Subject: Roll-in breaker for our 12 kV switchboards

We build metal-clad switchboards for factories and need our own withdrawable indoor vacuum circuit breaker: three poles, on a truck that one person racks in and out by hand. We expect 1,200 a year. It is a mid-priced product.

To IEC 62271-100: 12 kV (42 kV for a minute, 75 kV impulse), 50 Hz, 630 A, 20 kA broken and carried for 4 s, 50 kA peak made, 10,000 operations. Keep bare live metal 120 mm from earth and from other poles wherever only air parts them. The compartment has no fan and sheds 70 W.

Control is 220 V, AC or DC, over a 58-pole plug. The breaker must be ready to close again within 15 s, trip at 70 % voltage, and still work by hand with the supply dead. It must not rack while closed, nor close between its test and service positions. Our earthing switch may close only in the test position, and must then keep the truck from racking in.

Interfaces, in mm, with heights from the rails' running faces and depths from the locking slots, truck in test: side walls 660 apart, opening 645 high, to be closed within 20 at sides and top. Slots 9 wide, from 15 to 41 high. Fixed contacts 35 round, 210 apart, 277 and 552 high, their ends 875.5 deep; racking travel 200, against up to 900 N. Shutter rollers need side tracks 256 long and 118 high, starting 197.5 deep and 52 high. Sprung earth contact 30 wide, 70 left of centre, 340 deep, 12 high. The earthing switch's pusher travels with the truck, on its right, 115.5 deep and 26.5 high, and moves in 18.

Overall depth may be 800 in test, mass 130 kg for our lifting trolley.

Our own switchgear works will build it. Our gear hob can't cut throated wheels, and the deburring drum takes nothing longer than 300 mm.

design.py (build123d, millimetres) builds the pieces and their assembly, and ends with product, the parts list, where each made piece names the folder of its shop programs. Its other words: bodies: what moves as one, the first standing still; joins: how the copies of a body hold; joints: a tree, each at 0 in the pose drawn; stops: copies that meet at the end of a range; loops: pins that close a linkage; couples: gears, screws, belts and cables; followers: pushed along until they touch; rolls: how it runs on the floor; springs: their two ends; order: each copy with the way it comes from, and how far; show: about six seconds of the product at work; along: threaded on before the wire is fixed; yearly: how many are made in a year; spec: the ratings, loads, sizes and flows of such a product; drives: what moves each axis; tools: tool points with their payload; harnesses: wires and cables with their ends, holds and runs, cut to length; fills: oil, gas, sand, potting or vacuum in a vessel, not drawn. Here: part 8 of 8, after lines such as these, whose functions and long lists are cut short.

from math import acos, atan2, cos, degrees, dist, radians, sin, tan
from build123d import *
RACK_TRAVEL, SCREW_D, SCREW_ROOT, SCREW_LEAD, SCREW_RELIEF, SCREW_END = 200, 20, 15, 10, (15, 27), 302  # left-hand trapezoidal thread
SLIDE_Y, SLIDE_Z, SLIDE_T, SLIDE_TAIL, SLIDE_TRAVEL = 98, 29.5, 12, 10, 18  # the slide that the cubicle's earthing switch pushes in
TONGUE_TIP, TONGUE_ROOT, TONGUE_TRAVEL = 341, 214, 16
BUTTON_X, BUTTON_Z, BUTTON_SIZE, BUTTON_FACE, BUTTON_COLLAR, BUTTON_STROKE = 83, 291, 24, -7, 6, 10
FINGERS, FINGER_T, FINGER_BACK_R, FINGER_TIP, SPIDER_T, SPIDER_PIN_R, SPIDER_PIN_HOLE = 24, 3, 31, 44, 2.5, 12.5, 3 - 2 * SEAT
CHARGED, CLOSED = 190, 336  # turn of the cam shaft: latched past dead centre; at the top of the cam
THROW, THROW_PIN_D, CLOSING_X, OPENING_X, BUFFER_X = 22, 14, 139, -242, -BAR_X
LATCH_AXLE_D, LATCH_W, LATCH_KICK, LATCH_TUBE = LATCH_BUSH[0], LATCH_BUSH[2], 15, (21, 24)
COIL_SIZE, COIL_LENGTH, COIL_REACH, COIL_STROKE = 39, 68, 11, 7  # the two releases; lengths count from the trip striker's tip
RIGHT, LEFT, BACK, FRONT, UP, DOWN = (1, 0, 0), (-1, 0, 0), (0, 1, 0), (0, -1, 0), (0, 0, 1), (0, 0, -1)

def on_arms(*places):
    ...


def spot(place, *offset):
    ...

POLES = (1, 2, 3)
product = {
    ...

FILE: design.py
    "rolls": {"along": BACK, "wheels": [[f"wheel {k}", f"Wheel-{k}"] for k in (1, 2, 3, 4)]},
    "fills": [{"in": f"Ceramic-{2 * k}", "of": "vacuum", "litres": 0.4} for k in POLES] + [{"in": "Gear case-1", "of": "grease", "litres": 0.03}],
    "show": [
        {"move": {"left handle": TONGUE_TRAVEL, "right handle": TONGUE_TRAVEL, "plug lever": 60, "earthing slide": SLIDE_TRAVEL}, "seconds": 0.5},
        {"move": {"left handle": 0, "right handle": 0, "plug lever": 0, "earthing slide": 0}, "seconds": 0.4},
        {"move": {"racking screw": 360 * RACK_TRAVEL / SCREW_LEAD, "roll": RACK_TRAVEL}, "seconds": 1.6},
        {"move": {"worm wheel": CHARGED - 4, "cam shaft": CHARGED - 4}, "seconds": 1.2, "steady": True},
        {"move": {"cam shaft": CHARGED}, "seconds": 0.1},
        {"move": {"close button": BUTTON_STROKE, "close coil": COIL_STROKE}, "seconds": 0.2},
        {"move": {"cam shaft": CHARGED + 30}, "seconds": 0.2, "steady": True},
        {"move": {"cam shaft": CHARGED + 52, "close button": 0, "close coil": 0}, "seconds": 0.15, "steady": True},
        {"move": {"cam shaft": CLOSED}, "seconds": 0.65, "steady": True},
        {"move": {"open button": BUTTON_STROKE, "trip coil": COIL_STROKE}, "seconds": 0.2},
        {"move": {"opening latch": -LATCH_KICK}, "seconds": 0.1},
        {"move": {"cam shaft": 360}, "seconds": 0.2},
        {"move": {"opening latch": 0}, "seconds": 0.1},
        {"move": {"open button": 0, "trip coil": 0}, "seconds": 0.2},
        {"move": {"racking screw": 0, "roll": 0}, "seconds": 1.2},
    ],
    "spec": {
        "volts": 12000, "amps": 630, "hz": 50, "ka": 20, "bil_kv": 75, "watts_lost": 60, "cooling": "AN",
        "grams": 115000,
        "mates": [[f"Tulip spider-{k}", "tulip 35", spot(p, 0, FINGER_TIP, 0), BACK] for k, p in enumerate(on_arms(Pos()), 1)],
        "work": [
            {"drive": "cam shaft", "by": "motor", "out": "closing rod", "travel": 2 * THROW, "newtons": 2010, "rated": 65000},  # that force comes at dead centre; the torque peaks earlier, at 35 N m
            {"drive": "open button", "by": "finger", "out": "trip shaft", "travel": 18, "newtons": 400},
            {"drive": "close button", "by": "finger", "out": "close shaft", "travel": 18, "newtons": 400},
            {"drive": "racking screw", "by": "arm", "out": "rack", "travel": RACK_TRAVEL, "newtons": 900},  # six tulips and the shutters
        ],
        "loads": [
            *[{"on": f"Contact disc-{k}", "newtons": 2000, "way": UP} for k in POLES],  # contact force
            {"on": "Contact arm-4", "newtons": 770, "way": RIGHT},  # 50 kA peak, 2.4 kN a metre
        ],
        "swap": {"pull": FRONT, "grip": "Handle-1", "release": "left handle", "live": False, "tools": True},
    },
}
